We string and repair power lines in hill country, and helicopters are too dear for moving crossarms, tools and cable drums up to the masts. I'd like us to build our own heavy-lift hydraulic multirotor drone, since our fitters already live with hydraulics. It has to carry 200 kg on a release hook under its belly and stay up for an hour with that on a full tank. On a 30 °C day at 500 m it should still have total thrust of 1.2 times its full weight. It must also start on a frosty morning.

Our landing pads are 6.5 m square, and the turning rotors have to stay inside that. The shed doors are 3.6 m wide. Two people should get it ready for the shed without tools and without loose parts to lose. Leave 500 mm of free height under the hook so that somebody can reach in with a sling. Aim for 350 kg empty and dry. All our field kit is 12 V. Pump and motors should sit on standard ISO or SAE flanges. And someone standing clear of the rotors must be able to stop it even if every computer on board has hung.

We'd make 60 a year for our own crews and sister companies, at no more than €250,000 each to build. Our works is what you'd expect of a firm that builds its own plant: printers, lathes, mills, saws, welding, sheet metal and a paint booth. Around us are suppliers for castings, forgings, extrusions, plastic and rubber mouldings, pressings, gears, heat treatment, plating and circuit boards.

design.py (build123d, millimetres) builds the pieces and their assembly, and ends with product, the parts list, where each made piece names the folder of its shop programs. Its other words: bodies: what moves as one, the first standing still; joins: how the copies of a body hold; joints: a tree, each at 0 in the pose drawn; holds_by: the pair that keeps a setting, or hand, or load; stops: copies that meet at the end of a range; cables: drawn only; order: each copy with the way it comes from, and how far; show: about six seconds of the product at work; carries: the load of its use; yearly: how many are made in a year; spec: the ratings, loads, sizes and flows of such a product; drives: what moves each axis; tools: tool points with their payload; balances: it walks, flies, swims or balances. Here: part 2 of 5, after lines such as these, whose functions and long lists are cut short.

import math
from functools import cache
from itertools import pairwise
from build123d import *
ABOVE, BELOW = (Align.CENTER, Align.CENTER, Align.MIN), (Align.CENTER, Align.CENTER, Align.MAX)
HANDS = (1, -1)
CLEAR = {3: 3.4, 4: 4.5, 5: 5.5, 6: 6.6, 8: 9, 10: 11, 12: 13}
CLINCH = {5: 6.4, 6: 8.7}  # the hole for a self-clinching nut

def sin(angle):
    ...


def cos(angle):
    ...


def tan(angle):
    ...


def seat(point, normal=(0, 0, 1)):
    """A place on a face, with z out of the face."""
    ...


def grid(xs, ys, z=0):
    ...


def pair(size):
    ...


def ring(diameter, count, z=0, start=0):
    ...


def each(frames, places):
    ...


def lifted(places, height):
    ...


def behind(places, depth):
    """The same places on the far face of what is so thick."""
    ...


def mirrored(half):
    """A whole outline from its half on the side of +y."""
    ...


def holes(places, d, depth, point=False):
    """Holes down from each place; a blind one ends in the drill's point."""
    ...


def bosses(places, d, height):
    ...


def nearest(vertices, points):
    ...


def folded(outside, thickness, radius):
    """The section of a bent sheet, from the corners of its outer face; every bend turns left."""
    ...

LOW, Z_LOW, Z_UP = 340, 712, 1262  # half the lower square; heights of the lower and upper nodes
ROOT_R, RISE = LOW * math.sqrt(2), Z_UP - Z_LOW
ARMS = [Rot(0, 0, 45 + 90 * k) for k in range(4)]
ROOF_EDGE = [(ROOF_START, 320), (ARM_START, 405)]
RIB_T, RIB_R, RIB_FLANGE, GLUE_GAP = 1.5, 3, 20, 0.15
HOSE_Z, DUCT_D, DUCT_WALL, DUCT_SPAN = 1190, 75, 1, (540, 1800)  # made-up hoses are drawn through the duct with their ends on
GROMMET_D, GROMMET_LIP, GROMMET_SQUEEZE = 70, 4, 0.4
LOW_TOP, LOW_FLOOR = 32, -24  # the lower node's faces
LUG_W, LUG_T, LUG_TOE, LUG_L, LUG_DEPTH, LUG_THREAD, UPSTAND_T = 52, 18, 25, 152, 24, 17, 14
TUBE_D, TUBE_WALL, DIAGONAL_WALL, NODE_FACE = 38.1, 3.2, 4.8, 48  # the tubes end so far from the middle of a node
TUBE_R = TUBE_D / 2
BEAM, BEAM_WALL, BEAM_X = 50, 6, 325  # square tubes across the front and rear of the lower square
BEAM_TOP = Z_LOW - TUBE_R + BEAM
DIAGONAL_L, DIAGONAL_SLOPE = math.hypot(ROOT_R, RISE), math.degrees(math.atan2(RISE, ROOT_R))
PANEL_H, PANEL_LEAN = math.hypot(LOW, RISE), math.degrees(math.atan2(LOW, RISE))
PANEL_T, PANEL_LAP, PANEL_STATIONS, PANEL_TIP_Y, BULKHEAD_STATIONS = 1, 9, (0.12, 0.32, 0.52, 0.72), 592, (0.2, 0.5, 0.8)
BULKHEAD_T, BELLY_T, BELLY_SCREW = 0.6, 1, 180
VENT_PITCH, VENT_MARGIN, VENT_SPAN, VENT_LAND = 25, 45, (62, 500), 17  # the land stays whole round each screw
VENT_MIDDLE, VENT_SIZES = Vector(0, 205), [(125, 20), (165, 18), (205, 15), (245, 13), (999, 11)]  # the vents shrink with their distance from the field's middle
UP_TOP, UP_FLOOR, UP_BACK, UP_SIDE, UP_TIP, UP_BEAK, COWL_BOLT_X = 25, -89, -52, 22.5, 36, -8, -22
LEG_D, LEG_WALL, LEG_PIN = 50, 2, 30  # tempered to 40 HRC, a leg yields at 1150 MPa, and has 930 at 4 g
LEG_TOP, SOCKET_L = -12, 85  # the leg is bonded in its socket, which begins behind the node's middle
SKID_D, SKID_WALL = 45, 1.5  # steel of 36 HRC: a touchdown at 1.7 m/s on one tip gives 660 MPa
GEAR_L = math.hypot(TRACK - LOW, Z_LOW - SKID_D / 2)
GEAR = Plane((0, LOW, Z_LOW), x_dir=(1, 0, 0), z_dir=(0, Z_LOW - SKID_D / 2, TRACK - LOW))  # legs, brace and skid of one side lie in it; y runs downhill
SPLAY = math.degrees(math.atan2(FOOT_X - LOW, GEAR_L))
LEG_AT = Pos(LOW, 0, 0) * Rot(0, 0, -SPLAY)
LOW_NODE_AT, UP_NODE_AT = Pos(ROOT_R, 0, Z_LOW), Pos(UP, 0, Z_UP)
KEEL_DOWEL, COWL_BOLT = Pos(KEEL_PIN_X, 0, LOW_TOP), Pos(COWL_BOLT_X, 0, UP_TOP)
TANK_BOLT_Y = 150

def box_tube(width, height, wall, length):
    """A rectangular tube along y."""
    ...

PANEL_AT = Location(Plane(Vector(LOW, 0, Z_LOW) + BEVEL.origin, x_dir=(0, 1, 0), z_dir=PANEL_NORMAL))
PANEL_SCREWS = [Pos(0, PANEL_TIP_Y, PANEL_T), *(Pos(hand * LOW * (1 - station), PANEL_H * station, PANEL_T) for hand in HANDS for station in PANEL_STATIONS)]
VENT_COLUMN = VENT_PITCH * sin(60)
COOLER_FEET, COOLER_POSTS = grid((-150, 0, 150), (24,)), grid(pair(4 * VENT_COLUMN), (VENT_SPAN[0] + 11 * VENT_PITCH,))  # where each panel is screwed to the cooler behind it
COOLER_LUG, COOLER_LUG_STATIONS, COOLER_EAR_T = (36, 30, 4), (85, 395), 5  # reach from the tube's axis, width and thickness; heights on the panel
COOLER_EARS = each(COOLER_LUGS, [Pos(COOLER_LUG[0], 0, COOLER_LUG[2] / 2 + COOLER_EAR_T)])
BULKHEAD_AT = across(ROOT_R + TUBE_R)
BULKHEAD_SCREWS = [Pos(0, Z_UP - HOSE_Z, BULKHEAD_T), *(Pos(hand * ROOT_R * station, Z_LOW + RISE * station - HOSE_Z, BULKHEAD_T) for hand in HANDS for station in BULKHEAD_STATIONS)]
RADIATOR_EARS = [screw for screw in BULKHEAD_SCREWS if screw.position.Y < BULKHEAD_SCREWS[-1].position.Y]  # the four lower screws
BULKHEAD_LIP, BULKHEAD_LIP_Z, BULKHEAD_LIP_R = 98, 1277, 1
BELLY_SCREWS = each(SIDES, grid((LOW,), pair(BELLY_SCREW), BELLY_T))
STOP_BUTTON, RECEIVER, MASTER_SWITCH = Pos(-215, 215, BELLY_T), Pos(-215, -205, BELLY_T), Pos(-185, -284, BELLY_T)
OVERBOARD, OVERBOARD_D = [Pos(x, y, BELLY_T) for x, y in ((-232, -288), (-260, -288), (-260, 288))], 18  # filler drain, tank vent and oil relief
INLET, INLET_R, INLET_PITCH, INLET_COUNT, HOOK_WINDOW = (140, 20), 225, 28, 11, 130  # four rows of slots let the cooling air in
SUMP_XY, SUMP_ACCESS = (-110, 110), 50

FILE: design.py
def vent_panel(opening=None):
    def half(y, lap):
        return LOW * (1 - y / PANEL_H) + lap * DIAGONAL_L / PANEL_H

    notch_x, notch_y, top = LOW - NODE_FACE - 8, 62, PANEL_H + UP_BEAK - 4
    edge = [(notch_x, -PANEL_LAP), (notch_x, notch_y), (half(notch_y, PANEL_LAP), notch_y), (half(top, PANEL_LAP), top)]
    solid = [(place.position, VENT_LAND) for place in PANEL_SCREWS + COOLER_POSTS] + ([(opening.position, PIPE_HOLE / 2 + VENT_LAND)] if opening else [])
    vents = [Vector(i * VENT_COLUMN, VENT_SPAN[0] + (k + i % 2 / 2) * VENT_PITCH) for i in range(-12, 13) for k in range(20)]
    vents = [v for v in vents if v.Y <= VENT_SPAN[1] and abs(v.X) <= half(v.Y, -VENT_MARGIN) and all((v - centre).length > radius for centre, radius in solid)]
    with BuildPart() as panel:
        with BuildSketch() as sheet:
            Polygon(*edge, *((-x, y) for x, y in reversed(edge)), align=None)
            fillet(sheet.vertices(), 4)
            for (near, _), (far, d) in pairwise([(0, 0), *VENT_SIZES]):
                with Locations(*(v for v in vents if near <= (v - VENT_MIDDLE).length < far)):
                    Circle(d / 2, mode=Mode.SUBTRACT)
        extrude(amount=PANEL_T)
        holes(PANEL_SCREWS, CLEAR[4], PANEL_T)
        holes(lifted(COOLER_FEET + COOLER_POSTS, PANEL_T), CLEAR[5], PANEL_T)
        if opening:
            holes(lifted([opening], PANEL_T), PIPE_HOLE, PANEL_T)
    return panel.part


@cache
def make_vent_panel():
    return vent_panel()


@cache
def make_rear_panel():
    return vent_panel(Pos(0, (PANEL_AT.inverse() * ENGINE_AT * EXHAUST).position.Y, 0))


def bulkhead_outline(top):
    lap = PANEL_LAP / sin(DIAGONAL_SLOPE)
    foot, corner = LOW_TOP + LUG_T + 8, ROOT_R - NODE_FACE - 10
    edge = [(foot / tan(DIAGONAL_SLOPE) + lap, foot), (corner, (corner - lap) * tan(DIAGONAL_SLOPE)), (corner, top - Z_LOW)]
    edge = [(x, z + Z_LOW - HOSE_Z) for x, z in edge]
    with BuildSketch() as sheet:
        Polygon(*edge, *((-x, z) for x, z in reversed(edge)), align=None)
        fillet(sheet.vertices(), 6)
        Circle(GROMMET_D / 2, mode=Mode.SUBTRACT)
    return sheet.sketch


@cache
def make_bulkhead():
    outline = bulkhead_outline(Z_UP + PANEL_LAP)
    with BuildPart() as plate:
        extrude(outline, amount=BULKHEAD_T)
        holes(BULKHEAD_SCREWS, CLEAR[4], BULKHEAD_T)
    return plate.part


@cache
def make_radiator_bulkhead():
    """Passes the arm radiator's fan and necks. Its lip reaches under the arm's roof, so that the warm air can't return under the cowl."""
    top = BULKHEAD_LIP_Z - HOSE_Z
    outline, section = bulkhead_outline(COWL_Z), folded([(Z_LOW - HOSE_Z, 0), (top, 0), (top, BULKHEAD_LIP)], BULKHEAD_T, BULKHEAD_LIP_R)
    root, tip = outline.bounding_box().max.X, ROOF_EDGE[0][1]
    with BuildPart() as plate:
        extrude(Plane.YZ * section, amount=ROOT_R, both=True)
        extrude(outline, amount=BULKHEAD_LIP, mode=Mode.INTERSECT)
        with BuildSketch(Plane.XZ):
            for hand in HANDS:
                Polygon(*[(hand * root, BULKHEAD_LIP / 5), (hand * root, BULKHEAD_LIP), (hand * tip, BULKHEAD_LIP)][::hand], align=None)
        extrude(amount=-top, mode=Mode.SUBTRACT)
        holes(BULKHEAD_SCREWS, CLEAR[4], BULKHEAD_T)
        holes(lifted([ARM_FAN], BULKHEAD_T), FAN_D + 9, BULKHEAD_T)
        holes(lifted(ARM_NECK_SEATS, BULKHEAD_T), COOLER_NECK + 4, BULKHEAD_T)
    return plate.part


@cache
def make_belly():
    with BuildPart() as plate:
        with BuildSketch() as sheet:
            Rectangle(2 * (LOW + PANEL_LAP), 2 * (LOW + PANEL_LAP))
            with GridLocations(2 * LOW, 2 * LOW, 2, 2):
                Rectangle(2 * NODE_FACE + 20, 2 * NODE_FACE + 20, mode=Mode.SUBTRACT)
            fillet(sheet.vertices(), 5)
            RectangleRounded(HOOK_WINDOW, HOOK_WINDOW, 12, mode=Mode.SUBTRACT)
            with PolarLocations(INLET_R, 4), GridLocations(0, INLET_PITCH, 1, INLET_COUNT):
                SlotOverall(*INLET, mode=Mode.SUBTRACT)
        extrude(amount=BELLY_T)
        holes(BELLY_SCREWS, CLEAR[4], BELLY_T)
        holes([STOP_BUTTON, RECEIVER, MASTER_SWITCH], 22.5, BELLY_T)
        holes(OVERBOARD, OVERBOARD_D, BELLY_T)
        holes(grid(pair(BEAM_X), pair(TANK_BOLT_Y), BELLY_T), 14, BELLY_T)
        holes([Pos(SUMP_XY[0], -SUMP_XY[1], BELLY_T)], SUMP_ACCESS, BELLY_T)
    return plate.part


@cache
def make_belly_grommet():
    with BuildPart() as grommet:
        Cylinder(OVERBOARD_D / 2, BELLY_T, align=BELOW)
        bosses([Pos(), Pos(0, 0, -BELLY_T - 3)], OVERBOARD_D + 6, 3)
        holes([Pos(0, 0, 3)], 12.5, BELLY_T + 6)
    return grommet.part


# ---------------------------------------------------------------- Landing gear

LEG_L, FORK_T, FORK_TONGUE, FORK_BOLTS = 960, 8, 100, (885, 935)
LEG_HOLE, FORK_HOLES, LEG_SLOT = Pos(0, LEG_PIN, LEG_D / 2), grid((0,), FORK_BOLTS, LEG_D / 2), FORK_T + 0.4
CRUSH_SLEEVE, SLEEVE_HOLE = (8.4, 12, LEG_D - 0.5), 12.2  # the bolt closes the slot on the tongue, and then bears on this sleeve
FORK_FEET = ((536, 560), (632, 676))  # where the two prongs stand on the skid
TAB_T, TAB_W, TAB_SPAN, BRACE_BOLT_X, BRACE_BOLTS = 3, 30, (392, 664), 42, (408, 520, 645)
BRACE_T, BRACE_TOP, BRACE_FOOT, BRACE_BAR, BRACE_SIDE, BRACE_GAP = 5, 384, 680, 38, 62, 29
BRACE_ARCH, BRACE_EYE, BRACE_EYE_TOP = (106, 501), (74, 476), 434  # the underside's corner, and the small window over it
WINDOW_TOP_X, WINDOW_KNEE, WINDOW_FOOT = 48, (108, 470), 642  # the two large windows
BRACE_SLOTS, BRACE_SLOT_PITCH, BRACE_SLOT = 7, 120, (64, 9)
SKID_STRAIGHT, SKID_BEND_R, SKID_BEND, SKID_TIP = 1185, 400, 40, 75
GEARS = [Location(GEAR), Rot(0, 0, 180) * Location(GEAR)]
LEGS = [side * Rot(0, turn, 0) * LEG_AT for side in GEARS for turn in (0, 180)]
LEG_PLUG = (32, LEG_D - 2 * LEG_WALL - 2 * GLUE_GAP, SOCKET_L + 25)  # bore, outside and length
LEG_PLUG_HOLE = seat((0, -LEG_PLUG[1] / 2, LEG_PIN - LEG_TOP), (0, -1, 0))
CLIP_STATIONS, CLIP_W, CLIP_T, CLIP_EYES, OVERBOARD_HOSE = (200, 760), 20, 2, grid(pair(7), (33,)), 12  # under the two front legs
CLIPS = [leg * Pos(0, s, 0) * Rot(-90, 0, 0) * Rot(0, 0, turn) for leg, turn in ((LEGS[1], 180), (LEGS[2], 0)) for s in CLIP_STATIONS]


def on_legs(x, stations, z):
    """Places on the outer face of one side's gear, by each of its legs: x inward from the leg, and along it."""
    return [Pos(hand * p.X, p.Y, z) for hand in HANDS for p in ((LEG_AT * Pos(-x, s, 0)).position for s in stations)]


@cache
def make_leg():
    with BuildPart() as leg:
        with BuildSketch(Plane.XZ.offset(-LEG_TOP)):
            Circle(LEG_D / 2)
            Circle(LEG_D / 2 - LEG_WALL, mode=Mode.SUBTRACT)
        extrude(amount=LEG_TOP - LEG_L)
        with BuildSketch(Plane.YZ):
            SlotCenterPoint((LEG_L, 0), (LEG_L - FORK_TONGUE, 0), LEG_SLOT)
        extrude(amount=LEG_D, both=True, mode=Mode.SUBTRACT)
        holes([LEG_HOLE], 8.4, LEG_D)
        holes(FORK_HOLES, SLEEVE_HOLE, LEG_D)
    return leg.part


@cache
def make_leg_plug():
    """Is bonded into the leg, and keeps its wall round in the socket and past the socket's mouth."""
    bore, outside, length = LEG_PLUG
    with BuildPart() as plug:
        Cylinder(outside / 2, length, align=ABOVE)
        chamfer(plug.edges().sort_by(Axis.Z)[-1], 1)
        holes([Pos(0, 0, length)], bore, length)
        holes([LEG_PLUG_HOLE], CLEAR[8], outside)
    return plug.part


@cache
def make_hose_clip():
    """A saddle with two eyes, bonded under the leg."""
    with BuildPart() as clip:
        with BuildSketch():
            Circle(LEG_D / 2 + CLIP_T)
            with Locations((0, LEG_D / 3)):
                Rectangle(LEG_D, LEG_D, align=(Align.CENTER, Align.MIN), mode=Mode.INTERSECT)
            with Locations(*CLIP_EYES):
                Circle(OVERBOARD_HOSE / 2 + 3)
                Circle(OVERBOARD_HOSE / 2, mode=Mode.SUBTRACT)
            Circle(LEG_D / 2 + GLUE_GAP, mode=Mode.SUBTRACT)
        extrude(amount=CLIP_W)
    return clip.part


@cache
def make_brace_tab():
    with BuildPart() as tab:
        with BuildSketch(Plane.XY.offset(-TAB_T / 2)) as strip:
            with Locations((-LEG_D / 2, TAB_SPAN[0])):
                Rectangle(TAB_W, TAB_SPAN[1] - TAB_SPAN[0], align=(Align.MAX, Align.MIN))
            fillet(strip.vertices().group_by(Axis.X)[0], 8)
        extrude(amount=TAB_T)
        holes(grid((-BRACE_BOLT_X,), BRACE_BOLTS, TAB_T / 2), CLEAR[6], TAB_T)
    return tab.part


@cache
def make_fork():
    """Its tongue lies in the leg's slot, and its prongs are welded to the skid."""
    half, top = LEG_D / 2, LEG_L - FORK_TONGUE
    inner, outer = ([(LEG_AT.inverse() * Pos(x, GEAR_L - SKID_D / 2, 0)).position for x in foot] for foot in FORK_FEET)
    outline = [(half, top), (half, LEG_L), *((p.X, p.Y) for p in outer[::-1]), (-8, LEG_L + 16), *((p.X, p.Y) for p in inner[::-1]), (-half, LEG_L - 22), (-half, top)]
    with BuildPart() as fork:
        with BuildSketch(Plane.XY.offset(-FORK_T / 2)) as plate:
            Polygon(*outline, align=None)
            fillet(nearest(plate.vertices(), outline[4:5]), 8)
        extrude(amount=FORK_T)
        holes(FORK_HOLES, SLEEVE_HOLE, LEG_D)
    return fork.part


@cache
def make_brace():
    def edge(y, inward):
        return LOW + y * tan(SPLAY) - inward / cos(SPLAY), y

    under = BRACE_TOP + BRACE_BAR
    half = [edge(BRACE_TOP, BRACE_GAP), edge(BRACE_FOOT - 8, BRACE_GAP), edge(BRACE_FOOT, BRACE_SIDE - 6), BRACE_ARCH]
    window = [(WINDOW_TOP_X, under), edge(under, BRACE_SIDE), edge(WINDOW_FOOT, BRACE_SIDE), WINDOW_KNEE]
    eye_x, eye_y = BRACE_EYE
    with BuildPart() as brace:
        with BuildSketch():
            for points, radius, mode in ((half + [(-x, y) for x, y in reversed(half)], 6, Mode.ADD), (window, 10, Mode.SUBTRACT),
                                         ([(-x, y) for x, y in window], 10, Mode.SUBTRACT), ([(0, BRACE_EYE_TOP), (eye_x, eye_y), (-eye_x, eye_y)], 6, Mode.SUBTRACT)):
                with BuildSketch(mode=mode) as shape:
                    Polygon(*points, align=None)
                    fillet(shape.vertices(), radius)
            with Locations((0, BRACE_TOP + BRACE_BAR / 2)), GridLocations(BRACE_SLOT_PITCH, 0, BRACE_SLOTS, 1):
                SlotOverall(*BRACE_SLOT, mode=Mode.SUBTRACT)
        extrude(amount=BRACE_T)
        holes(on_legs(BRACE_BOLT_X, BRACE_BOLTS, BRACE_T), CLEAR[6], BRACE_T)
    return brace.part


SKID_BEND_END = Vector(SKID_STRAIGHT + SKID_BEND_R * sin(SKID_BEND), 0, SKID_BEND_R * (1 - cos(SKID_BEND)))
SKID_WAY = Vector(cos(SKID_BEND), 0, sin(SKID_BEND))
SKID_END = SKID_BEND_END + SKID_WAY * SKID_TIP


@cache
def make_skid():
    corner = SKID_STRAIGHT + SKID_BEND_R * tan(SKID_BEND / 2)
    with BuildPart() as skid:
        with BuildLine(Plane.XZ) as path:
            FilletPolyline((SKID_END.X, SKID_END.Z), (corner, 0), (-corner, 0), (-SKID_END.X, SKID_END.Z), radius=SKID_BEND_R)
        with BuildSketch(Plane(SKID_END, z_dir=SKID_WAY)):
            Circle(SKID_D / 2)
            Circle(SKID_D / 2 - SKID_WALL, mode=Mode.SUBTRACT)
        sweep(path=path.line)
    return skid.part


@cache
def make_skid_plug():
    bore = SKID_D - 2 * SKID_WALL
    with BuildPart() as plug:
        Cylinder(SKID_D / 2, 6, align=ABOVE)
        fillet(plug.edges().sort_by(Axis.Z)[-1], 4)
        Cylinder(bore / 2 - 0.5, 18, align=BELOW)
        bosses([Pos(0, 0, -z) for z in (6, 11, 16)], bore + 0.8, 2)  # ribs, which the tube squeezes
        holes([Pos()], bore - 9, 18)
    return plug.part


# ---------------------------------------------------------------- Cowl

COWL_T, COWL_EDGE, COWL_Z = 0.8, 9, 1298  # wall, radius of the creases, height of the rim
COWL_FACETS = {  # a point of the port side, the bearing that the facet faces, and its slope
    "nose": ((-875, 0, COWL_Z), 180, 70), "brow": ((-834, 0, 1415), 180, 30), "cheek": ((-875, -114, COWL_Z), 235, 76),
    "temple": ((-128, -411, 1551), 235, 42), "side": ((-35, -703, COWL_Z), 286, 70), "roof": ((-128, -411, 1551), 270, 20.5),
    "top": ((205, 0, 1683), 0, 9), "haunch": ((429, -175, 1648), 306, 46), "flank": ((660, -150, 1527), 308, 70), "back": ((660, 0, 1527), 0, 70)}
COWL_DECK, COWL_MOUTH = ((-666, 0, 1510), 180, 5), ((9, 0, 1570), 180, 30)
COWL_TAIL = [((217, -640, COWL_Z), 299, 70), ((720, -172, 1378), 303, 27), ((720, 0, 1378), 0, 27), ((850, 0, COWL_Z), 0, 70), COWL_FACETS["side"]]
COWL_RAMP = [((-600, 0, 1516), 180, 3), ((-600, 40, 1516), 290, 22)]  # the shallow channel in the deck that leads to the scoop: floor and wall
SCOOP_WINDOW, SCOOP_CORNER = [(190, 60), (24, 312)], 8
BRACKET_T, BRACKET_R, BRACKET_HEEL = 3, 4, 20
COWL_BRACKETS = {"nose": (180, 120, 36, 44), "side": (270, 40, 36, 10), "back": (0, 60, 140, 18)}  # the node's bearing, width, height of the screws, half their spacing
ANTENNA_L, ANTENNA_TILT, ANTENNA_HOLE = 160, 44, 12.5


def facet(point, bearing, slope, depth=0):
    return Plane(point, z_dir=(cos(bearing) * sin(slope), sin(bearing) * sin(slope), cos(slope))).offset(-depth)


def faceted(facets, start=-1000, keep=Keep.BOTTOM):
    """What lies behind all these facets and their mirror images, by the radius of the creases."""
    with BuildPart() as body:
        with Locations((start, 0, COWL_Z - 60)):
            Box(2200, 1800, 600, align=(Align.MIN, Align.CENTER, Align.MIN))
        for (x, y, z), bearing, slope in facets:
            for hand in HANDS[:2 if y else 1]:
                split(bisect_by=facet((x, hand * y, z), hand * bearing, slope, COWL_EDGE), keep=keep)
    return body.part


@cache
def cowl_body(depth):
    front, hump, tail = faceted([*COWL_FACETS.values(), COWL_DECK]), faceted([*COWL_FACETS.values(), COWL_MOUTH]), faceted(COWL_TAIL, start=100)
    ramp = faceted(COWL_RAMP, keep=Keep.TOP)
    with BuildPart() as body:
        add(front)
        add(ramp, mode=Mode.SUBTRACT)
        add([hump, tail])
        offset(amount=COWL_EDGE - depth, kind=Kind.ARC)
    return body.part


def bracket_plan(name):
    """Where a cowl bracket stands on its node, how far it reaches, and its two screws on the cowl's outer face."""
    side, _, height, spacing = COWL_BRACKETS[name]
    point, bearing, slope = COWL_FACETS[name]
    foot = Pos((Rot(0, 0, side) * UP_NODE_AT * COWL_BOLT).position) * Rot(0, 0, bearing)
    reach = -facet(point, bearing, slope, COWL_T).to_local_coords(foot.position).Z / sin(slope)
    return foot, reach, [Pos(reach, 0, 0) * Rot(0, slope, 0) * Pos(-height, y, COWL_T) for y in pair(spacing)]


def on_facet(name, x, y):
    (x0, y0, z0), bearing, slope = COWL_FACETS[name]
    return Pos(x, y, z0 - ((x - x0) * cos(bearing) + (y - y0) * sin(bearing)) * tan(slope)) * Rot(0, 0, bearing) * Rot(0, slope, 0)


def mirror_place(place):
    plane = Plane(place)
    return Location(Plane(*(Vector(v.X, -v.Y, v.Z) for v in (plane.origin, plane.x_dir, plane.z_dir))))


BRACKET_FEET = {name: [bracket_plan(name)[0]] for name in COWL_BRACKETS}
BRACKET_FEET["side"].append(mirror_place(BRACKET_FEET["side"][0]))
COWL_SCREWS = [place for name, feet in BRACKET_FEET.items() for place in each(feet, bracket_plan(name)[2])]
ANTENNAS = [mirror_place(on_facet("haunch", 400, -322)), on_facet("temple", -356, -400)]  # they stand diagonally across the cowl
FILLER_AT, FILLER_D, FILLER_PCD = mirror_place(on_facet("roof", 40, -530)), 90, 108  # on the starboard side; x runs downhill
FILLER_SCREWS, CUP_FLANGE_T, CUP_DEPTH, CUP_SEAT = ring(FILLER_PCD, 4, start=45), 8, 40, -19
CUP_PORTS = {"fill": (seat((0, 0, -75), (0, 0, -1)), 46, 34), "drain": (seat((FILLER_D / 2 - 8, 0, -60), (0, 0, -1)), 14, 8)}  # place, outside and bore


@cache
def make_cowl():
    outer, inner = cowl_body(0), cowl_body(COWL_T)
    with BuildPart() as cowl:
        add(outer)
        add(inner, mode=Mode.SUBTRACT)
        split(bisect_by=Plane.XY.offset(COWL_Z))
        with BuildSketch(Plane.XY.offset(COWL_MOUTH[0][2] - 10)) as window:
            Polygon(*mirrored(SCOOP_WINDOW), align=None)
            fillet(window.vertices(), SCOOP_CORNER)
        extrude(amount=200, mode=Mode.SUBTRACT)
        holes(lifted(COWL_SCREWS, 1), CLEAR[5], 4)
        holes(lifted(ANTENNAS, 1), ANTENNA_HOLE, 4)
        holes(lifted([FILLER_AT], 1), FILLER_D, 4)
        holes(each([FILLER_AT], lifted(FILLER_SCREWS, 1)), CLEAR[4], 4)
    return cowl.part


# A floor and two walls, welded under the cowl, funnel the scoop's air to a frame, whose foam strip meets the intercooler
SCOOP_T, SCOOP_LEAN, SCOOP_L, SCOOP_HALF = 1, 11, 420, 345
THROAT, THROAT_RIM, THROAT_GAP, THROAT_FOAM = (250, 116), 18, 10, 15
THROAT_AT = Location(Plane((402, 0, 1560), x_dir=(0, -1, 0), z_dir=(-cos(SCOOP_LEAN), 0, sin(SCOOP_LEAN))))  # it leans back, so that the cowl closes on it from above
SCOOP_FRAME_AT = THROAT_AT * Pos(0, 0, THROAT_GAP + SCOOP_T / 2)
SCOOP_FLOOR_AT = SCOOP_FRAME_AT * Pos(0, -(THROAT[1] + SCOOP_T) / 2 - 1, SCOOP_T / 2) * Rot(-90, 0, 0)  # y runs aft
SCOOP_FLARE = math.degrees(math.atan2(SCOOP_HALF - THROAT[0] / 2, SCOOP_L))

SCOOP_WALLS = [SCOOP_FLOOR_AT * Pos(hand * (THROAT[0] / 2 + 2), -0.25, SCOOP_T / 2) * Rot(0, 0, hand * SCOOP_FLARE - 90) * Rot(90, 0, 0) for hand in HANDS]


def under_cowl(place, outline):
    """A flat sheet about the place, trimmed square to the inside of the cowl."""
    inside = place.inverse() * cowl_body(COWL_T)
    cuts = [Pos(0, 0, -z) * section(inside, Plane.XY.offset(z)) for z in pair(SCOOP_T / 2)]
    with BuildPart() as sheet:
        with BuildSketch():
            Polygon(*outline, align=None)
            for cut in cuts:
                add(cut, mode=Mode.INTERSECT)
        extrude(amount=SCOOP_T / 2, both=True)
    return sheet.part


@cache
def make_scoop_floor():
    return under_cowl(SCOOP_FLOOR_AT, [(x, y) for y, x in mirrored([(0, THROAT[0] / 2 + 6), (-SCOOP_L, SCOOP_HALF + 6)])])


@cache
def make_scoop_wall():
    return under_cowl(SCOOP_WALLS[0], [(0, 0), (SCOOP_L, 0), (SCOOP_L, 200), (0, 200)])


@cache
def make_scoop_frame():
    half, low = THROAT[0] / 2 + THROAT_RIM, -THROAT[1] / 2 - THROAT_RIM
    sheet = under_cowl(SCOOP_FRAME_AT, [(-half, low), (half, low), (half, 200), (-half, 200)])
    with BuildPart() as frame:
        add(sheet)
        Box(*THROAT, SCOOP_T, mode=Mode.SUBTRACT)
    return frame.part


@cache
def make_scoop_seal():
    with BuildPart() as seal:
        with BuildSketch():
            Rectangle(*(size + 2 * THROAT_FOAM for size in THROAT))
            Rectangle(*THROAT, mode=Mode.SUBTRACT)
        extrude(amount=THROAT_FOAM)
    return seal.part


@cache
def make_filler_cup():
    """Is bedded in sealant under the cowl and holds the cap; rain and spilt fuel leave by its drain."""
    with BuildPart() as cup:
        Cylinder(FILLER_PCD / 2 + 6, CUP_FLANGE_T, align=BELOW)
        Cylinder(FILLER_D / 2 + 2, CUP_DEPTH, align=BELOW)
        holes([Pos()], FILLER_D, CUP_DEPTH - 2)
        bosses([Pos(0, 0, -CUP_DEPTH)], NECK_D, CUP_DEPTH + CUP_SEAT)
        for port, d, bore in CUP_PORTS.values():
            bosses(behind([port], 0), d, -port.position.Z - CUP_DEPTH)
            holes([port], bore, -port.position.Z + CUP_SEAT)
        holes([Pos(0, 0, CUP_SEAT)], NECK_THREAD, 17)
        holes(FILLER_SCREWS, 4, CUP_FLANGE_T)
    return cup.part


def cowl_bracket(name):
    _, width, height, _ = COWL_BRACKETS[name]
    _, reach, screws = bracket_plan(name)
    slope = COWL_FACETS[name][2]
    section = folded([(-BRACKET_HEEL, 0), (reach, 0), (reach - (height + 12) * cos(slope), (height + 12) * sin(slope))], BRACKET_T, BRACKET_R)
    with BuildPart() as bracket:
        extrude(Plane.XZ * section, amount=width / 2, both=True)
        holes([Pos(0, 0, BRACKET_T)], CLEAR[8], BRACKET_T)
        holes(lifted(screws, -COWL_T), CLINCH[5], BRACKET_T)
    return bracket.part


@cache
def make_nose_bracket():
    return cowl_bracket("nose")


@cache
def make_side_bracket():
    return cowl_bracket("side")


@cache
def make_tail_bracket():
    return cowl_bracket("back")


@cache
def make_antenna():
    """A whip on a swivel, set upright; it unscrews for transport."""
    with BuildPart() as antenna:
        Cylinder(6, 12, align=BELOW)
        Cylinder(10, 6, align=ABOVE)
        with Locations(Pos(0, 0, 10) * Rot(0, -ANTENNA_TILT, 0)):
            Sphere(8)
            Cone(5.5, 3, ANTENNA_L, align=ABOVE)
    return antenna.part


# ---------------------------------------------------------------- Cradle and trays

CRADLE_T, CRADLE_R, CRADLE_Y, CRADLE_X, CRADLE_FLANGE, DECK_Z, CRADLE_LOW = 4, 6, 252, 375, 44, 1060, 726
DECK_BOLT_Y = CRADLE_Y + 28
FLOOR_BEARER, FLOOR_Z = (60, 40, 4), 770
ENGINE_BEARER, BEARER_X, BEARER_BOLT, MOUNT_Y = (80, 30, 4), 290, 22, 150
FLOOR_BEARER_L, ENGINE_BEARER_L = 2 * CRADLE_Y, 2 * (CRADLE_Y + CRADLE_FLANGE)
MOUNT_D, MOUNT_H, MOUNT_PLATE_T, MOUNT_INSERT = 60, 40, 3, (18, 16)
FIREWALL_T, FIREWALL_R, FIREWALL_TAIL, FIREWALL_HALF, FIREWALL_LIP = 0.5, 1, 490, 128, 20
BOOT_D, BOOT_BORE = 66, 47  # the neck stretches the boot by 6%
HOOK_Z, HOOK_PIN, HOOK_EYE_R, HOOK_EYE_W, HOOK_LUG_T, HOOK_SPAN = 708, (12, 80), 14, 58, 10, 79.6
TRAY_BOLTS, TRAY_T = (-175, -60, 60, 175), 4
CASE_X, CASE_Z, CASE_EARS = 258, 950, (150, 84)  # the bought controllers hang on the cradle's sides
CASE_SEATS = [seat((x, CRADLE_Y + CRADLE_T, CASE_Z), (0, 1, 0)) * Rot(0, 0, 90) for x in pair(CASE_X)]
BEARER_BOLTS = grid([x + dx for x in pair(BEARER_X) for dx in pair(BEARER_BOLT)], (DECK_BOLT_Y,), DECK_Z)
TRAY_SCREWS = grid(TRAY_BOLTS, (DECK_BOLT_Y,), DECK_Z)
MOUNTS = grid(pair(BEARER_X), pair(MOUNT_Y), DECK_Z + FIREWALL_T + ENGINE_BEARER[2])
FOOT_Z = MOUNTS[0].position.Z + MOUNT_H


def ears(spacing, z):
    return grid(pair(spacing[0] / 2), pair(spacing[1] / 2), z)


@cache
def make_cradle_side():
    """A web with a flange along its top; it stands on the two cross beams."""
    section = folded([(CRADLE_Y + CRADLE_FLANGE + CRADLE_T, DECK_Z), (CRADLE_Y, DECK_Z), (CRADLE_Y, Z_LOW)], CRADLE_T, CRADLE_R)
    low, high = FLOOR_Z + 18, DECK_Z - 42
    edge = [(BEAM_X - BEAM / 2, CRADLE_LOW), (BEAM_X - BEAM / 2, BEAM_TOP), (BEAM_X + BEAM / 2, BEAM_TOP), (CRADLE_X, FLOOR_Z + 20), (CRADLE_X, DECK_Z)]
    with BuildPart() as side:
        extrude(Plane.YZ * section, amount=CRADLE_X, both=True)
        with BuildSketch(Plane.XZ):
            Polygon(*edge, *((-x, z) for x, z in reversed(edge)), align=None)
            with BuildSketch(mode=Mode.SUBTRACT) as windows:
                Polygon((-135, low), (135, low), (0, high), align=None)
                for hand in HANDS:
                    Polygon((hand * 160, low), (hand * 160, high), (hand * 25, high), align=None)
                    with Locations((hand * CASE_X, 835)):
                        Rectangle(160, 94)
                    with Locations((hand * CASE_X, CASE_Z + 5)):
                        Rectangle(116, 110)
                fillet(windows.vertices(), 12)
        extrude(amount=-LOW, mode=Mode.INTERSECT)
        holes(BEARER_BOLTS, CLEAR[8], CRADLE_T)
        holes(TRAY_SCREWS, CLINCH[6], CRADLE_T)
        holes(each(CASE_SEATS, ears(CASE_EARS, 0)), CLINCH[5], CRADLE_T)
    return side.part


def channel(size, length):
    """A channel along y, with its back on z = 0 and its legs up."""
    width, height, wall = size
    with BuildPart() as bar:
        Box(width, length, height, align=ABOVE)
        with Locations((0, 0, wall)):
            Box(width - 2 * wall, length, height, align=ABOVE, mode=Mode.SUBTRACT)
    return bar.part


@cache
def make_floor_bearer():
    return box_tube(*FLOOR_BEARER, FLOOR_BEARER_L)


@cache
def make_hook_lug():
    """Two are welded under the floor bearer."""
    with BuildPart() as lug:
        with BuildSketch():
            with BuildLine():
                top = Line(*((x, FLOOR_Z - FLOOR_BEARER[1] - HOOK_Z) for x in pair(FLOOR_BEARER[0] / 2 - 3)))
                eye = CenterArc((0, 0), HOOK_EYE_R + 1, 200, 140)
                Line(top @ 0, eye @ 0)
                Line(top @ 1, eye @ 1)
            make_face()
        extrude(amount=HOOK_LUG_T)
        holes([Pos(0, 0, HOOK_LUG_T)], HOOK_PIN[0], HOOK_LUG_T)
    return lug.part


@cache
def make_engine_bearer():
    stock = channel(ENGINE_BEARER, ENGINE_BEARER_L)
    with BuildPart() as bearer:
        add(stock)
        holes(grid(pair(BEARER_BOLT), pair(DECK_BOLT_Y), ENGINE_BEARER[2]), CLEAR[8], ENGINE_BEARER[2])
        holes(grid((0,), pair(MOUNT_Y), ENGINE_BEARER[2]), CLEAR[10], ENGINE_BEARER[2])
    return bearer.part


@cache
def make_firewall():
    """Its tail reaches back under the silencer, and is stiffened by two lips."""
    near, far, ear = BEARER_X - ENGINE_BEARER[0] / 2, BEARER_X + ENGINE_BEARER[0] / 2, CRADLE_Y + CRADLE_FLANGE
    with BuildPart() as sheet:
        with BuildSketch() as plan:
            Rectangle(2 * far, 2 * (CRADLE_Y + 12))
            with GridLocations(2 * BEARER_X, 0, 2, 1):
                Rectangle(far - near, 2 * ear)
            fillet(plan.vertices(), 4)
            Rectangle(FIREWALL_TAIL, 2 * (FIREWALL_HALF - 4), align=(Align.MIN, Align.CENTER))
        extrude(amount=FIREWALL_T)
        with BuildSketch(Plane.YZ.offset(far + 6)):
            for depth, mode in ((0, Mode.ADD), (FIREWALL_T, Mode.SUBTRACT)):
                with Locations((0, FIREWALL_LIP)):
                    RectangleRounded(2 * (FIREWALL_HALF - depth), 2 * (FIREWALL_LIP - depth), FIREWALL_R + FIREWALL_T - depth, mode=mode)
            Rectangle(2 * FIREWALL_HALF, 2 * FIREWALL_LIP, mode=Mode.INTERSECT)
        extrude(amount=FIREWALL_TAIL - far - 6)
        holes([Pos(p.position.X, hand * DECK_BOLT_Y, FIREWALL_T) for p in BEARER_BOLTS for hand in HANDS], CLEAR[8], FIREWALL_T)
        holes(grid(pair(BEARER_X), pair(MOUNT_Y), FIREWALL_T), CLEAR[10], FIREWALL_T)
        holes(lifted(NECKS, FIREWALL_T), BOOT_D, FIREWALL_T)
    return sheet.part


@cache
def make_fire_boot():
    """Seals a tank's neck in the firewall."""
    with BuildPart() as boot:
        Cylinder(BOOT_D / 2, FIREWALL_T, align=ABOVE)
        bosses([Pos(0, 0, FIREWALL_T), Pos(0, 0, -3)], BOOT_D + 10, 3)
        holes([Pos(0, 0, FIREWALL_T + 3)], BOOT_BORE, FIREWALL_T + 6)
    return boot.part


@cache
def make_rubber_mount():
    """Is bonded between its base and its stud."""
    with BuildPart() as mount:
        with BuildSketch(Plane.XZ):
            with Locations((0, MOUNT_PLATE_T)):
                Rectangle(MOUNT_D / 2, MOUNT_H - 2 * MOUNT_PLATE_T, align=Align.MIN)
            with Locations((MOUNT_D / 2 + 24, MOUNT_H / 2)):
                Circle(28, mode=Mode.SUBTRACT)
        revolve()
        holes(behind([Pos()], 0), *MOUNT_INSERT)
    return mount.part


@cache
def make_mount_base():
    with BuildPart() as base:
        Cylinder(MOUNT_D / 2, MOUNT_PLATE_T, align=ABOVE)
        bosses([Pos()], *MOUNT_INSERT)
        holes(behind([Pos()], 0), 10, 14)
    return base.part


@cache
def make_mount_stud():
    with BuildPart() as plate:
        Cylinder(MOUNT_D / 2, MOUNT_PLATE_T, align=BELOW)
        Cylinder(5, 20, align=ABOVE)
    return plate.part


TRAY_TOP = DECK_Z + TRAY_T
TRAY_OUTLINE = [(245, CRADLE_Y + 15), (245, CRADLE_Y + CRADLE_FLANGE + 8), (300, CRADLE_Y + CRADLE_FLANGE + 8), (300, 348), (153, 495)]
TRAY_LUG_OUTLINE, TRAY_LUG_BOLTS = [(-8, 30), (-30, 30), (-58, -40), (-58, -106), (-24, -106), (-8, -50)], grid((-44,), (-92, -62))  # about the diagonal's axis
TRAY_LUG_Z = DECK_Z - TRAY_T / 2
TRAY_LUGS = [arm * Pos(ROOT_R, hand * (TRAY_LUG_Z - Z_LOW) / tan(DIAGONAL_SLOPE), TRAY_LUG_Z) * Rot(90 - 90 * hand, 0, 0) for arm, hand in zip(ARMS, 2 * HANDS)]
TRAY_TIES = [Pos(place.position.X, place.position.Y, DECK_Z) for place in each(TRAY_LUGS[:2], TRAY_LUG_BOLTS)]
BATTERY_AT, BATTERY_EARS = Pos(-150, 348, TRAY_TOP), (174, 60)
CASE_AT, FLIGHT_AT, FLIGHT_EARS = Pos(70, 348, TRAY_TOP), Pos(-60, 450, TRAY_TOP), (104, 36)
PORT_SIDE = Rot(0, 0, 180)  # what stands on the port tray is placed as on the starboard one, and turned round
RESERVOIR_AT, RESERVOIR_EARS = Pos(0, 405, TRAY_TOP), (146, 146)
BLOCK_AT = Pos(175, 332, TRAY_TOP)
AVIONICS_WINDOWS = [(-150, 355, 140, 90), (78, 378, 146, 146), (-60, 445, 70, 50), (215, 340, 70, 56)]  # middle and size
OIL_WINDOWS = [(0, 395, 110, 150), (-165, 357, 140, 90)]


@cache
def make_tray_lug():
    """Is welded round a diagonal; through the trays, the four lugs tie the engine's deck to the frame sideways."""
    slant = TRAY_T / tan(DIAGONAL_SLOPE)
    with BuildPart() as lug:
        with BuildSketch() as plan:
            Polygon(*TRAY_LUG_OUTLINE, align=None)
            fillet(plan.vertices().filter_by(lambda v: v.X < -10), 6)
            with GridLocations(0, slant, 1, 2):
                Ellipse(TUBE_R, TUBE_R / sin(DIAGONAL_SLOPE), mode=Mode.SUBTRACT)
            Rectangle(TUBE_D, slant, mode=Mode.SUBTRACT)
        extrude(amount=TRAY_T / 2, both=True)
        holes(lifted(TRAY_LUG_BOLTS, TRAY_T / 2), CLINCH[6], TRAY_T)
    return lug.part


def tray(windows, screws):
    with BuildPart() as plate:
        with BuildSketch() as plan:
            Polygon(*TRAY_OUTLINE, *((-x, y) for x, y in reversed(TRAY_OUTLINE)), align=None)
            fillet(plan.vertices(), 6)
            for x, y, length, width in windows:
                with Locations((x, y)):
                    RectangleRounded(length, width, 20, mode=Mode.SUBTRACT)
        extrude(amount=TRAY_T)
        holes([Pos(*tuple(p.position)[:2], TRAY_T) for p in TRAY_SCREWS + TRAY_TIES], CLEAR[6], TRAY_T)
        for d, places in screws:
            holes([Pos(*tuple(p.position)[:2], TRAY_T) for p in places], d, TRAY_T)
    return plate.part


@cache
def make_avionics_tray():
    return tray(AVIONICS_WINDOWS, [(CLINCH[6], each([BATTERY_AT], ears(BATTERY_EARS, 0))), (CLINCH[5], each([CASE_AT], BOX_EARS) + each([FLIGHT_AT], ears(FLIGHT_EARS, 0)))])


@cache
def make_oil_tray():
    return tray(OIL_WINDOWS, [(CLINCH[6], each([RESERVOIR_AT], ears(RESERVOIR_EARS, 0)) + each([BLOCK_AT], BLOCK_BOLTS))])


# A cooler fills the triangle behind each vent panel. Its fan blows 0.42 m3/s out through core and vents, which takes 300 W for each kelvin.
# Two take 33 kW from the oil. The other two, with a third radiator in the root of the rear right arm, take 77 kW from the coolant.
# That covers the engine's continuous power; its mass and the oil store the rest of a minute's peak
COOLER_OUTLINE, PLENUM, CORE, SHROUD, COOLER_FOOT_T = [(245, 48), (245, 130), (120, 360)], 18, 68, 80, 8  # half its face, and depths behind the panel
FAN_Y, FAN_D, FAN_HUB_D, FAN_RING, FAN_HUB, COOLER_NECK = 215, 250, 90, 112, 135, 34
SIDE_NECKS = [seat((x, COOLER_OUTLINE[-1][1] + 30, -45), (0, 1, 0)) for x in pair(60)]
END_NECKS = [seat((x, 235, -SHROUD - 12), (0, 0, -1)) for x in pair(152)]
FAN_PLUG = seat((FAN_HUB_D / 2 + 10, FAN_Y, 10 - FAN_HUB), (1, 0, 0))
ARM_RADIATOR_AT = ARMS[0] * BULKHEAD_AT * Pos(0, 0, BULKHEAD_T)
ARM_RADIATOR_OUTLINE, ARM_CORE, ARM_EAR_T = [(90, -350), (290, -125), (290, -58)], 40, 4  # half its face, from the hoses' way; thickness of core and ears
ARM_FAN, ARM_NECK_SEATS, ARM_NECK_L = Pos(0, -192, 0), grid(pair(230), (-84,)), 34
ARM_NECKS, ARM_FAN_PLUG = behind(ARM_NECK_SEATS, ARM_NECK_L), ARM_FAN * Pos(0, -FAN_Y, SHROUD) * FAN_PLUG


def shrouded_fan(place):
    """Ring, hub and blades, on the back of a cooler's shroud."""
    bosses([place], FAN_D + 6, FAN_RING - SHROUD)
    holes(lifted([place], FAN_RING - SHROUD), FAN_D, FAN_RING - CORE)
    bosses(lifted([place], CORE - SHROUD), FAN_HUB_D, FAN_HUB - CORE)
    with Locations(*(place * blade_seat * Pos(0, 0, 14) * Rot(30, 0, 0) for blade_seat in ring((FAN_D + FAN_HUB_D) / 2 - 14, 7))):
        Box((FAN_D - FAN_HUB_D) / 2, 52, 2)


def cooler(necks):
    """A finned core in a frame that hangs by four ears and seals against its panel, with a shrouded fan on its back."""
    fan, foot = seat((0, FAN_Y, -SHROUD), (0, 0, -1)), COOLER_FEET[-1].position
    with BuildPart() as body:
        with BuildSketch() as face:
            Polygon(*COOLER_OUTLINE, *((-x, y) for x, y in reversed(COOLER_OUTLINE)), align=None)
            fillet(face.vertices(), 10)
        extrude(amount=-SHROUD)
        with BuildSketch(Plane.XY.offset(COOLER_EARS[0].position.Z)):
            for eye in (Vector(ear.position.X, ear.position.Y) for ear in COOLER_EARS):
                SlotCenterPoint(eye + (Vector(0, FAN_Y) - eye).normalized() * 18, eye, 22)
        extrude(amount=-COOLER_EAR_T)
        holes(COOLER_EARS, CLEAR[6], COOLER_EAR_T)
        with BuildSketch():
            offset(face.sketch, -4)
        extrude(amount=-PLENUM, mode=Mode.SUBTRACT)
        with Locations((0, foot.Y - 6, 0)):
            Box(2 * foot.X + 16, COOLER_OUTLINE[0][1] - foot.Y + 8, COOLER_FOOT_T, align=(Align.CENTER, Align.MIN, Align.MAX))
        bosses(behind(COOLER_POSTS, 0), 12, PLENUM)
        shrouded_fan(fan)
        bosses(behind(necks, 0), COOLER_NECK, 34)
        bosses(behind([FAN_PLUG], 0), 14, 14)
        holes(COOLER_FEET + COOLER_POSTS, 5, COOLER_FOOT_T + 2)
    return body.part


@cache
def make_side_cooler():
    return cooler(SIDE_NECKS)


@cache
def make_end_cooler():
    return cooler(END_NECKS)


@cache
def make_arm_radiator():
    """Its shroud lies on the bulkhead, and four ears are screwed through that to the diagonals; the air leaves by the arm's two scallops."""
    with BuildPart() as body:
        with BuildSketch() as face:
            Polygon(*ARM_RADIATOR_OUTLINE, *((-x, y) for x, y in reversed(ARM_RADIATOR_OUTLINE)), align=None)
            fillet(face.vertices(), 10)
        extrude(amount=SHROUD - CORE + ARM_CORE)
        with BuildSketch():
            for eye in (Vector(ear.position.X, ear.position.Y) for ear in RADIATOR_EARS):
                SlotCenterPoint(eye + (ARM_FAN.position - eye).normalized() * 18, eye, 18)
        extrude(amount=ARM_EAR_T)
        holes(lifted(RADIATOR_EARS, ARM_EAR_T - BULKHEAD_T), CLEAR[4], ARM_EAR_T)
        shrouded_fan(*behind([ARM_FAN], 0))
        bosses(behind(ARM_NECKS, 0), COOLER_NECK, ARM_NECK_L)
        bosses(behind([ARM_FAN_PLUG], 0), 14, 14)
    return body.part


def sockets(count, height, pitch=(30, 26)):
    """Rows of up to four sockets on a box's lid."""
    rows = [range(k, min(k + 4, count)) for k in range(0, count, 4)]
    return [Pos((i - (len(row) - 1) / 2) * pitch[0], (j - (len(rows) - 1) / 2) * pitch[1], height + 12) for j, row in enumerate(rows) for i in range(len(row))]


def boxed_unit(size, spacing, screw, plugs):
    """A sealed bought unit on a foot plate of 3 mm, with keyed sockets on its lid."""
    with BuildPart() as unit:
        with BuildSketch():
            RectangleRounded(spacing[0] + 16, max(spacing[1] + 16, size[1]), 6)
        extrude(amount=3)
        with BuildSketch():
            RectangleRounded(*size[:2], 6)
        extrude(amount=size[2])
        chamfer(unit.edges().group_by(Axis.Z)[-1], 2)
        bosses(lifted(plugs, -12), 18, 12)
        holes(ears(spacing, 3), CLEAR[screw], 3)
    return unit.part


UNITS = {  # size, spacing of its screws, their size, sockets
    "Fuse box": ((132, 104, 40), CASE_EARS, 5, [*sockets(16, 40), seat((45, 64, 22), (0, 1, 0))]), "Engine controller": ((132, 104, 34), CASE_EARS, 5, sockets(3, 34)),
    "Pump controller": ((132, 104, 34), CASE_EARS, 5, sockets(8, 34)), "Mission controller": ((132, 104, 38), CASE_EARS, 5, sockets(4, 38)),
    "Flight controller": ((88, 52, 30), FLIGHT_EARS, 5, sockets(2, 30, (40, 0))), "Battery": ((152, 86, 106), BATTERY_EARS, 6, sockets(3, 106, (55, 0)))}


@cache
def make_fuse_box():
    return boxed_unit(*UNITS["Fuse box"])


@cache
def make_engine_controller():
    return boxed_unit(*UNITS["Engine controller"])


@cache
def make_pump_controller():
    return boxed_unit(*UNITS["Pump controller"])


@cache
def make_mission_controller():
    return boxed_unit(*UNITS["Mission controller"])


@cache
def make_flight_controller():
    return boxed_unit(*UNITS["Flight controller"])


@cache
def make_battery():
    return boxed_unit(*UNITS["Battery"])


HOOK_AT, HOOK_BEAM, HOOK_SWING = Pos(0, 0, HOOK_Z), -91, 30
HOOK_PLUG = seat((-HOOK_EYE_R - 8, 0, 0), (-1, 0, 0))


@cache
def make_cargo_hook():
    """An electric release hook, shut; it swings fore and aft on a cross pin."""
    half = HOOK_EYE_W / 2
    with BuildPart() as hook:
        with BuildSketch(Plane.YZ) as body:
            Polygon((-half, 0), (half, 0), (half, -26), (55, -44), (55, -76), (32, -104), (-36, -104), (-55, -76), (-55, -44), (-half, -26), align=None)
            fillet(body.vertices().filter_by(lambda v: v.Y < -40), 12)
            with Locations((0, HOOK_BEAM + 13)):
                SlotOverall(56, 26, mode=Mode.SUBTRACT)
        extrude(amount=HOOK_EYE_R, both=True)
        with Locations(Rot(90, 0, 0)):
            Cylinder(HOOK_EYE_R, HOOK_EYE_W)
            Cylinder(HOOK_PIN[0] / 2 + 0.1, HOOK_EYE_W, mode=Mode.SUBTRACT)
        bosses(behind([HOOK_PLUG], 0), 14, 10)
    return hook.part


@cache
def make_hook_pin():
    """A shoulder screw: its nut tightens on the shoulder, and leaves the lugs unbent."""
    d, length = HOOK_PIN
    with BuildPart() as pin:
        Cylinder(9, 9, align=ABOVE)
        Cylinder(d / 2 - 0.02, length, align=BELOW)
        Cylinder(5, length + 16, align=BELOW)
        with BuildSketch(Plane.XY.offset(9)):
            RegularPolygon(3, 6, major_radius=False)
        extrude(amount=-5, mode=Mode.SUBTRACT)
    return pin.part


@cache
def make_stop_button():
    """For work on the ground; a collar guards its head against the sling."""
    with BuildPart() as button:
        Cylinder(11, 14, align=BELOW)
        with Locations((0, 0, -14)):
            Cylinder(9, 24, align=BELOW)
        Cylinder(15, 8, align=ABOVE)
        with Locations((0, 0, 8)):
            Cylinder(20, 14, align=ABOVE)
        fillet(button.edges().sort_by(Axis.Z)[-1], 8)
        with BuildSketch(Plane.XZ):
            Polygon((11, 0), (26, 0), (32, 26), (30, 26), (24.5, 2), (11, 2), align=None)
        revolve()
    return button.part


SWITCH_STUDS = grid(pair(12), (0,), -58)


@cache
def make_master_switch():
    """Lies in the battery's plus lead; its key is turned from under the belly."""
    with BuildPart() as switch:
        Cylinder(23, 42, align=BELOW)
        Cylinder(11, 14, align=ABOVE)
        bosses(SWITCH_STUDS, 16, 16)
        with BuildSketch(Plane.XZ):
            with Locations((0, 25)):
                RectangleRounded(20, 30, 6)
        extrude(amount=3, both=True)
    return switch.part


RECEIVER_PORTS = [seat((28, y, -30), (1, 0, 0)) for y in pair(9)]


@cache
def make_termination_receiver():
    """The remote stop: a radio link of its own opens the relay in it. Its whip points down through the belly."""
    with BuildPart() as receiver:
        Cylinder(21, 44, align=BELOW)
        Cylinder(11, 12, align=ABOVE)
        Cone(5, 3, 80, align=ABOVE)
        bosses(behind(RECEIVER_PORTS, 0), 14, 16)
    return receiver.part


# ---------------------------------------------------------------- Fuel tank, 68 litres

TANK_L, TANK_W, TANK_H, TANK_T, TANK_R, TANK_RIM, TANK_FOOT = 576, 470, 256, 1.5, 10, 7, 48
TANK_END_T, TANK_END_R = 2, 3
TANK_Z = FLOOR_Z + TANK_END_T + TANK_RIM + 2
TANK_PAD, TANK_PAD_Y = (50, 120, 12), 140  # two pads carry the middle of the floor, and give a millimetre
NECK_D, NECK_H, NECK_THREAD, NECK_PITCH = 50, 40, 36, 2
NECKS = [*grid((-60,), pair(180)), Pos(-160, 180)]  # fuel pump, filler and vent
NECK_TOPS = lifted(NECKS, TANK_Z + TANK_H + NECK_H)
SUMP_AT = Pos(*SUMP_XY, TANK_Z - NECK_H) * Rot(180, 0, 0)
# Baffles quarter the tank. The pumps stand in a collector of 3 litres, which their jet pump keeps full from under its floor: over three minutes of hover at any bank
TANK_FLOOR, BAFFLE_T, BAFFLE_H, BAFFLE_WINDOW, LIMBER_R = TANK_Z + TANK_T, 1, 220, 70, 18
COLLECTOR, COLLECTOR_R, COLLECTOR_GAP, NOZZLE_D, NOZZLE_GAP = (90, 160), 2, 8, 13, 3
COLLECTOR_AT = Pos(-BAFFLE_T / 2, -130, TANK_FLOOR + COLLECTOR_GAP + BAFFLE_T)
COLLECTOR_HOLE = Pos(*tuple(NECKS[0].position - COLLECTOR_AT.position)[:2])


def tank_half(necks):
    section = folded([(-TANK_W / 2, TANK_H / 2), (-TANK_W / 2, 0), (TANK_W / 2, 0), (TANK_W / 2, TANK_H / 2)], TANK_T, TANK_R)
    with BuildPart() as half:
        extrude(Plane.YZ * section, amount=TANK_L / 2, both=True)
        holes(lifted(necks, TANK_T), NECK_THREAD + 2, TANK_T)
    return half.part


@cache
def make_tank_bottom():
    return tank_half([Pos(*SUMP_XY)])


@cache
def make_tank_top():
    return tank_half([Pos(neck.position.X, -neck.position.Y) for neck in NECKS])


@cache
def make_tank_end():
    section = folded([(0, TANK_Z + TANK_H + TANK_RIM - BEAM_TOP), (0, 0), (TANK_FOOT, 0)], TANK_END_T, TANK_END_R)
    with BuildPart() as end:
        extrude(Plane.XZ * section, amount=TANK_W / 2 + TANK_RIM, both=True)
        fillet(end.edges().filter_by(Axis.X).group_by(Axis.Z)[-1], TANK_R + TANK_RIM)
        holes(grid((BEAM_X - TANK_L / 2,), pair(TANK_BOLT_Y), TANK_END_T), CLINCH[6], TANK_END_T)
    return end.part


def baffle(outline, limbers, windows):
    """Fuel passes slowly by the notches along its foot, and by the windows when the tank is filled."""
    with BuildPart() as sheet:
        with BuildSketch():
            Polygon(*outline, align=None)
            with Locations(*grid(limbers, (0,))):
                Circle(LIMBER_R, mode=Mode.SUBTRACT)
            with Locations(*grid(windows, (BAFFLE_H - BAFFLE_WINDOW + 15,))):
                Circle(BAFFLE_WINDOW / 2, mode=Mode.SUBTRACT)
        extrude(amount=BAFFLE_T / 2, both=True)
    return sheet.part


@cache
def make_cross_baffle():
    half = TANK_W / 2 - TANK_T
    side = [(0, half), (TANK_H / 2 - 8, half), (BAFFLE_H, half - 8)]
    return baffle([(y, z) for z, y in mirrored(side)], (*pair(half), *pair(26)), (70, 170))


@cache
def make_long_baffle():
    near, far = BAFFLE_T / 2, TANK_L / 2
    return baffle([(near, 0), (far, 0), (far, BAFFLE_H), (near, BAFFLE_H)], (far / 3, far), (far / 3, far * 2 / 3))


@cache
def make_collector_wall():
    """Three sides; the cross baffle is the fourth."""
    length, half = COLLECTOR[0], COLLECTOR[1] / 2
    plan = folded([(0, half), (-length, half), (-length, -half), (0, -half)], BAFFLE_T, COLLECTOR_R)
    with BuildPart() as wall:
        extrude(plan, amount=BAFFLE_H - COLLECTOR_GAP - BAFFLE_T, dir=(0, 0, 1))
    return wall.part


@cache
def make_collector_floor():
    with BuildPart() as floor:
        with BuildSketch() as plan:
            Rectangle(COLLECTOR[0] + 2, COLLECTOR[1] + 4, align=(Align.MAX, Align.CENTER))
            fillet(plan.vertices().group_by(Axis.X)[0], 5)
        extrude(amount=-BAFFLE_T)
        holes([COLLECTOR_HOLE], OVERBOARD_D, BAFFLE_T)
    return floor.part


@cache
def make_tank_pad():
    with BuildPart() as pad:
        Box(*TANK_PAD, align=ABOVE)
    return pad.part


@cache
def make_tank_neck():
    with BuildPart() as neck:
        Cylinder(NECK_D / 2, NECK_H, align=BELOW)
        chamfer(neck.edges().sort_by(Axis.Z)[-1], 1)
        holes([Pos()], NECK_THREAD, NECK_H)
    return neck.part


@cache
def make_filler_cap():
    with BuildPart() as cap:
        Cylinder(NECK_THREAD / 2, 14, align=BELOW)
        Cylinder(NECK_D / 2 + 3, 14, align=ABOVE)
        with Locations(*ring(NECK_D + 12, 8)):
            Cylinder(6, 14, align=ABOVE, mode=Mode.SUBTRACT)
    return cap.part


NECK_FITTINGS = {"Filler fitting": (46, 32, 40), "Vent valve": (14, 6, 30), "Sump valve": (14, 0, 22)}  # outside, bore and height of the spout


def neck_fitting(name):
    outside, bore, height = NECK_FITTINGS[name]
    with BuildPart() as fitting:
        Cylinder(NECK_THREAD / 2, 14, align=BELOW)
        with BuildSketch():
            RegularPolygon(NECK_D / 2, 6, major_radius=False)
        extrude(amount=8)
        Cylinder(outside / 2, height, align=ABOVE)
        if bore:
            holes([Pos(0, 0, height)], bore, height + 14)
    return fitting.part


@cache
def make_filler_fitting():
    return neck_fitting("Filler fitting")


@cache
def make_vent_valve():
    return neck_fitting("Vent valve")


@cache
def make_sump_valve():
    return neck_fitting("Sump valve")


FUEL_PORTS = {"feed": Pos(-12, 0, 26), "plug": Pos(12, 0, 26)}


@cache
def make_fuel_pump():
    """Two pumps in a row on a stalk, with the level sender; the nozzle of its jet pump passes the collector's grommet."""
    floor = NECK_TOPS[0].position.Z - TANK_FLOOR
    depth = floor - COLLECTOR_GAP - 7
    with BuildPart() as pump:
        Cylinder(NECK_THREAD / 2, 14, align=BELOW)
        Cylinder(NECK_D / 2 + 3, 12, align=ABOVE)
        Cylinder(NOZZLE_D / 2, floor - NOZZLE_GAP, align=BELOW)
        bosses([Pos(0, 0, -depth), Pos(0, 0, 100 - depth)], 32, 90)
        bosses(behind(FUEL_PORTS.values(), 0), 14, 14)
    return pump.part


# ---------------------------------------------------------------- Power unit

SHAFT_Z, ENGINE_X, BELL_L, BRACKET_WEB, BRACKET_BEND = 1320, -90, 125, 6, 14
POWER = Location(Plane((ENGINE_X, 0, SHAFT_Z), x_dir=(0, 1, 0), z_dir=(-1, 0, 0)))  # z runs from the gearbox's face toward the pump, and y down
BRACKET_HEAD, BRACKET_NOTCH = 77, (70, 118, 50)  # the web's height over the shaft; the foot's notch: half its floor, half its mouth, and what it leaves
BELL_D, BELL_BORE, BELL_FLANGE, BELL_FLANGE_T, BELL_END_T, BELL_PCD = 188, 176, 230, 10, 22, 210
PUMP_PILOT, PUMP_SQUARE, PUMP_SHAFT, PUMP_KEY, PUMP_SHAFT_L, PUMP_FLANGE_T = 127, 114.5, 38.1, 9.53, 62, 20  # SAE J744 C-C
OUTPUT_Z, OUTPUT_PCD, DISC_D, DISC_T, COUPLING_T, COUPLING_L, COUPLING_BOSS = 36, 101.6, 132, 30, 10, 44, 64  # the engine's flange: six M10
DISC_GAP, DISC_SLEEVE_D, HEAD_ROOM = 3, 20, 22  # each sleeve stands out toward its own flange, so that the rubber is free on both sides
DISC_TOP = OUTPUT_Z + DISC_T + 2 * DISC_GAP

PUMP_Z, PUMP_L, PUMP_NECK, PUMP_LOBE = BELL_L + BRACKET_WEB, 260, 80, (84, 125)
BELL_BOLTS, PUMP_BOLTS = ring(BELL_PCD, 8, start=22.5), grid(pair(PUMP_SQUARE / 2), pair(PUMP_SQUARE / 2))
DISC_BOLTS, COUPLING_BOLTS = ring(OUTPUT_PCD, 3), ring(OUTPUT_PCD, 3, start=60)
KEY_TOP, SET_SCREW_Z, SET_SCREW_L, WINDOW_D = PUMP_SHAFT / 2 + 4.2, 22, 10, 18  # the set screw bears on the key, and is reached through a window
SET_SCREW = seat((KEY_TOP + SET_SCREW_L, 0, SET_SCREW_Z), (1, 0, 0))
BELL_WINDOW = seat((BELL_D / 2, 0, DISC_TOP + SET_SCREW_Z), (1, 0, 0))
CRANK, BANK_X, BORE_PITCH = -105, 80, 81  # the crankshaft lies under the output; the upright bank begins behind the gearbox
BANK_L, CYLINDERS = 4 * BORE_PITCH, [BANK_X + (k + 0.5) * BORE_PITCH for k in range(4)]
BANK_TIERS = [(190, -70, 90, 40), (110, 80, 170, 10), (140, 165, 250, 16), (124, 240, 285, 20)]  # crankcase, block, head and cam cover: width, from and to over the crankshaft, corner
GAS_Y, GAS_Z, PLENUM_Z, ALTERNATOR_AT = 105, 95, 5, Pos(190, 145, -95)  # the intake lies to starboard of the head, and the exhaust to port
ENGINE_AT = Pos(ENGINE_X, 0, SHAFT_Z)
ENGINE_FEET = [seat((BEARER_X - ENGINE_X, y, FOOT_Z - SHAFT_Z), (0, 0, -1)) for y in pair(MOUNT_Y)]
PIPE_D, PIPE_WALL, PIPE_L, PIPE_FLANGE, PIPE_HOLE, LAGGING = 63.5, 1.5, 150, (128, 82, 5), 100, (6, 110)
SILENCER = Vector(540, 0, -185)
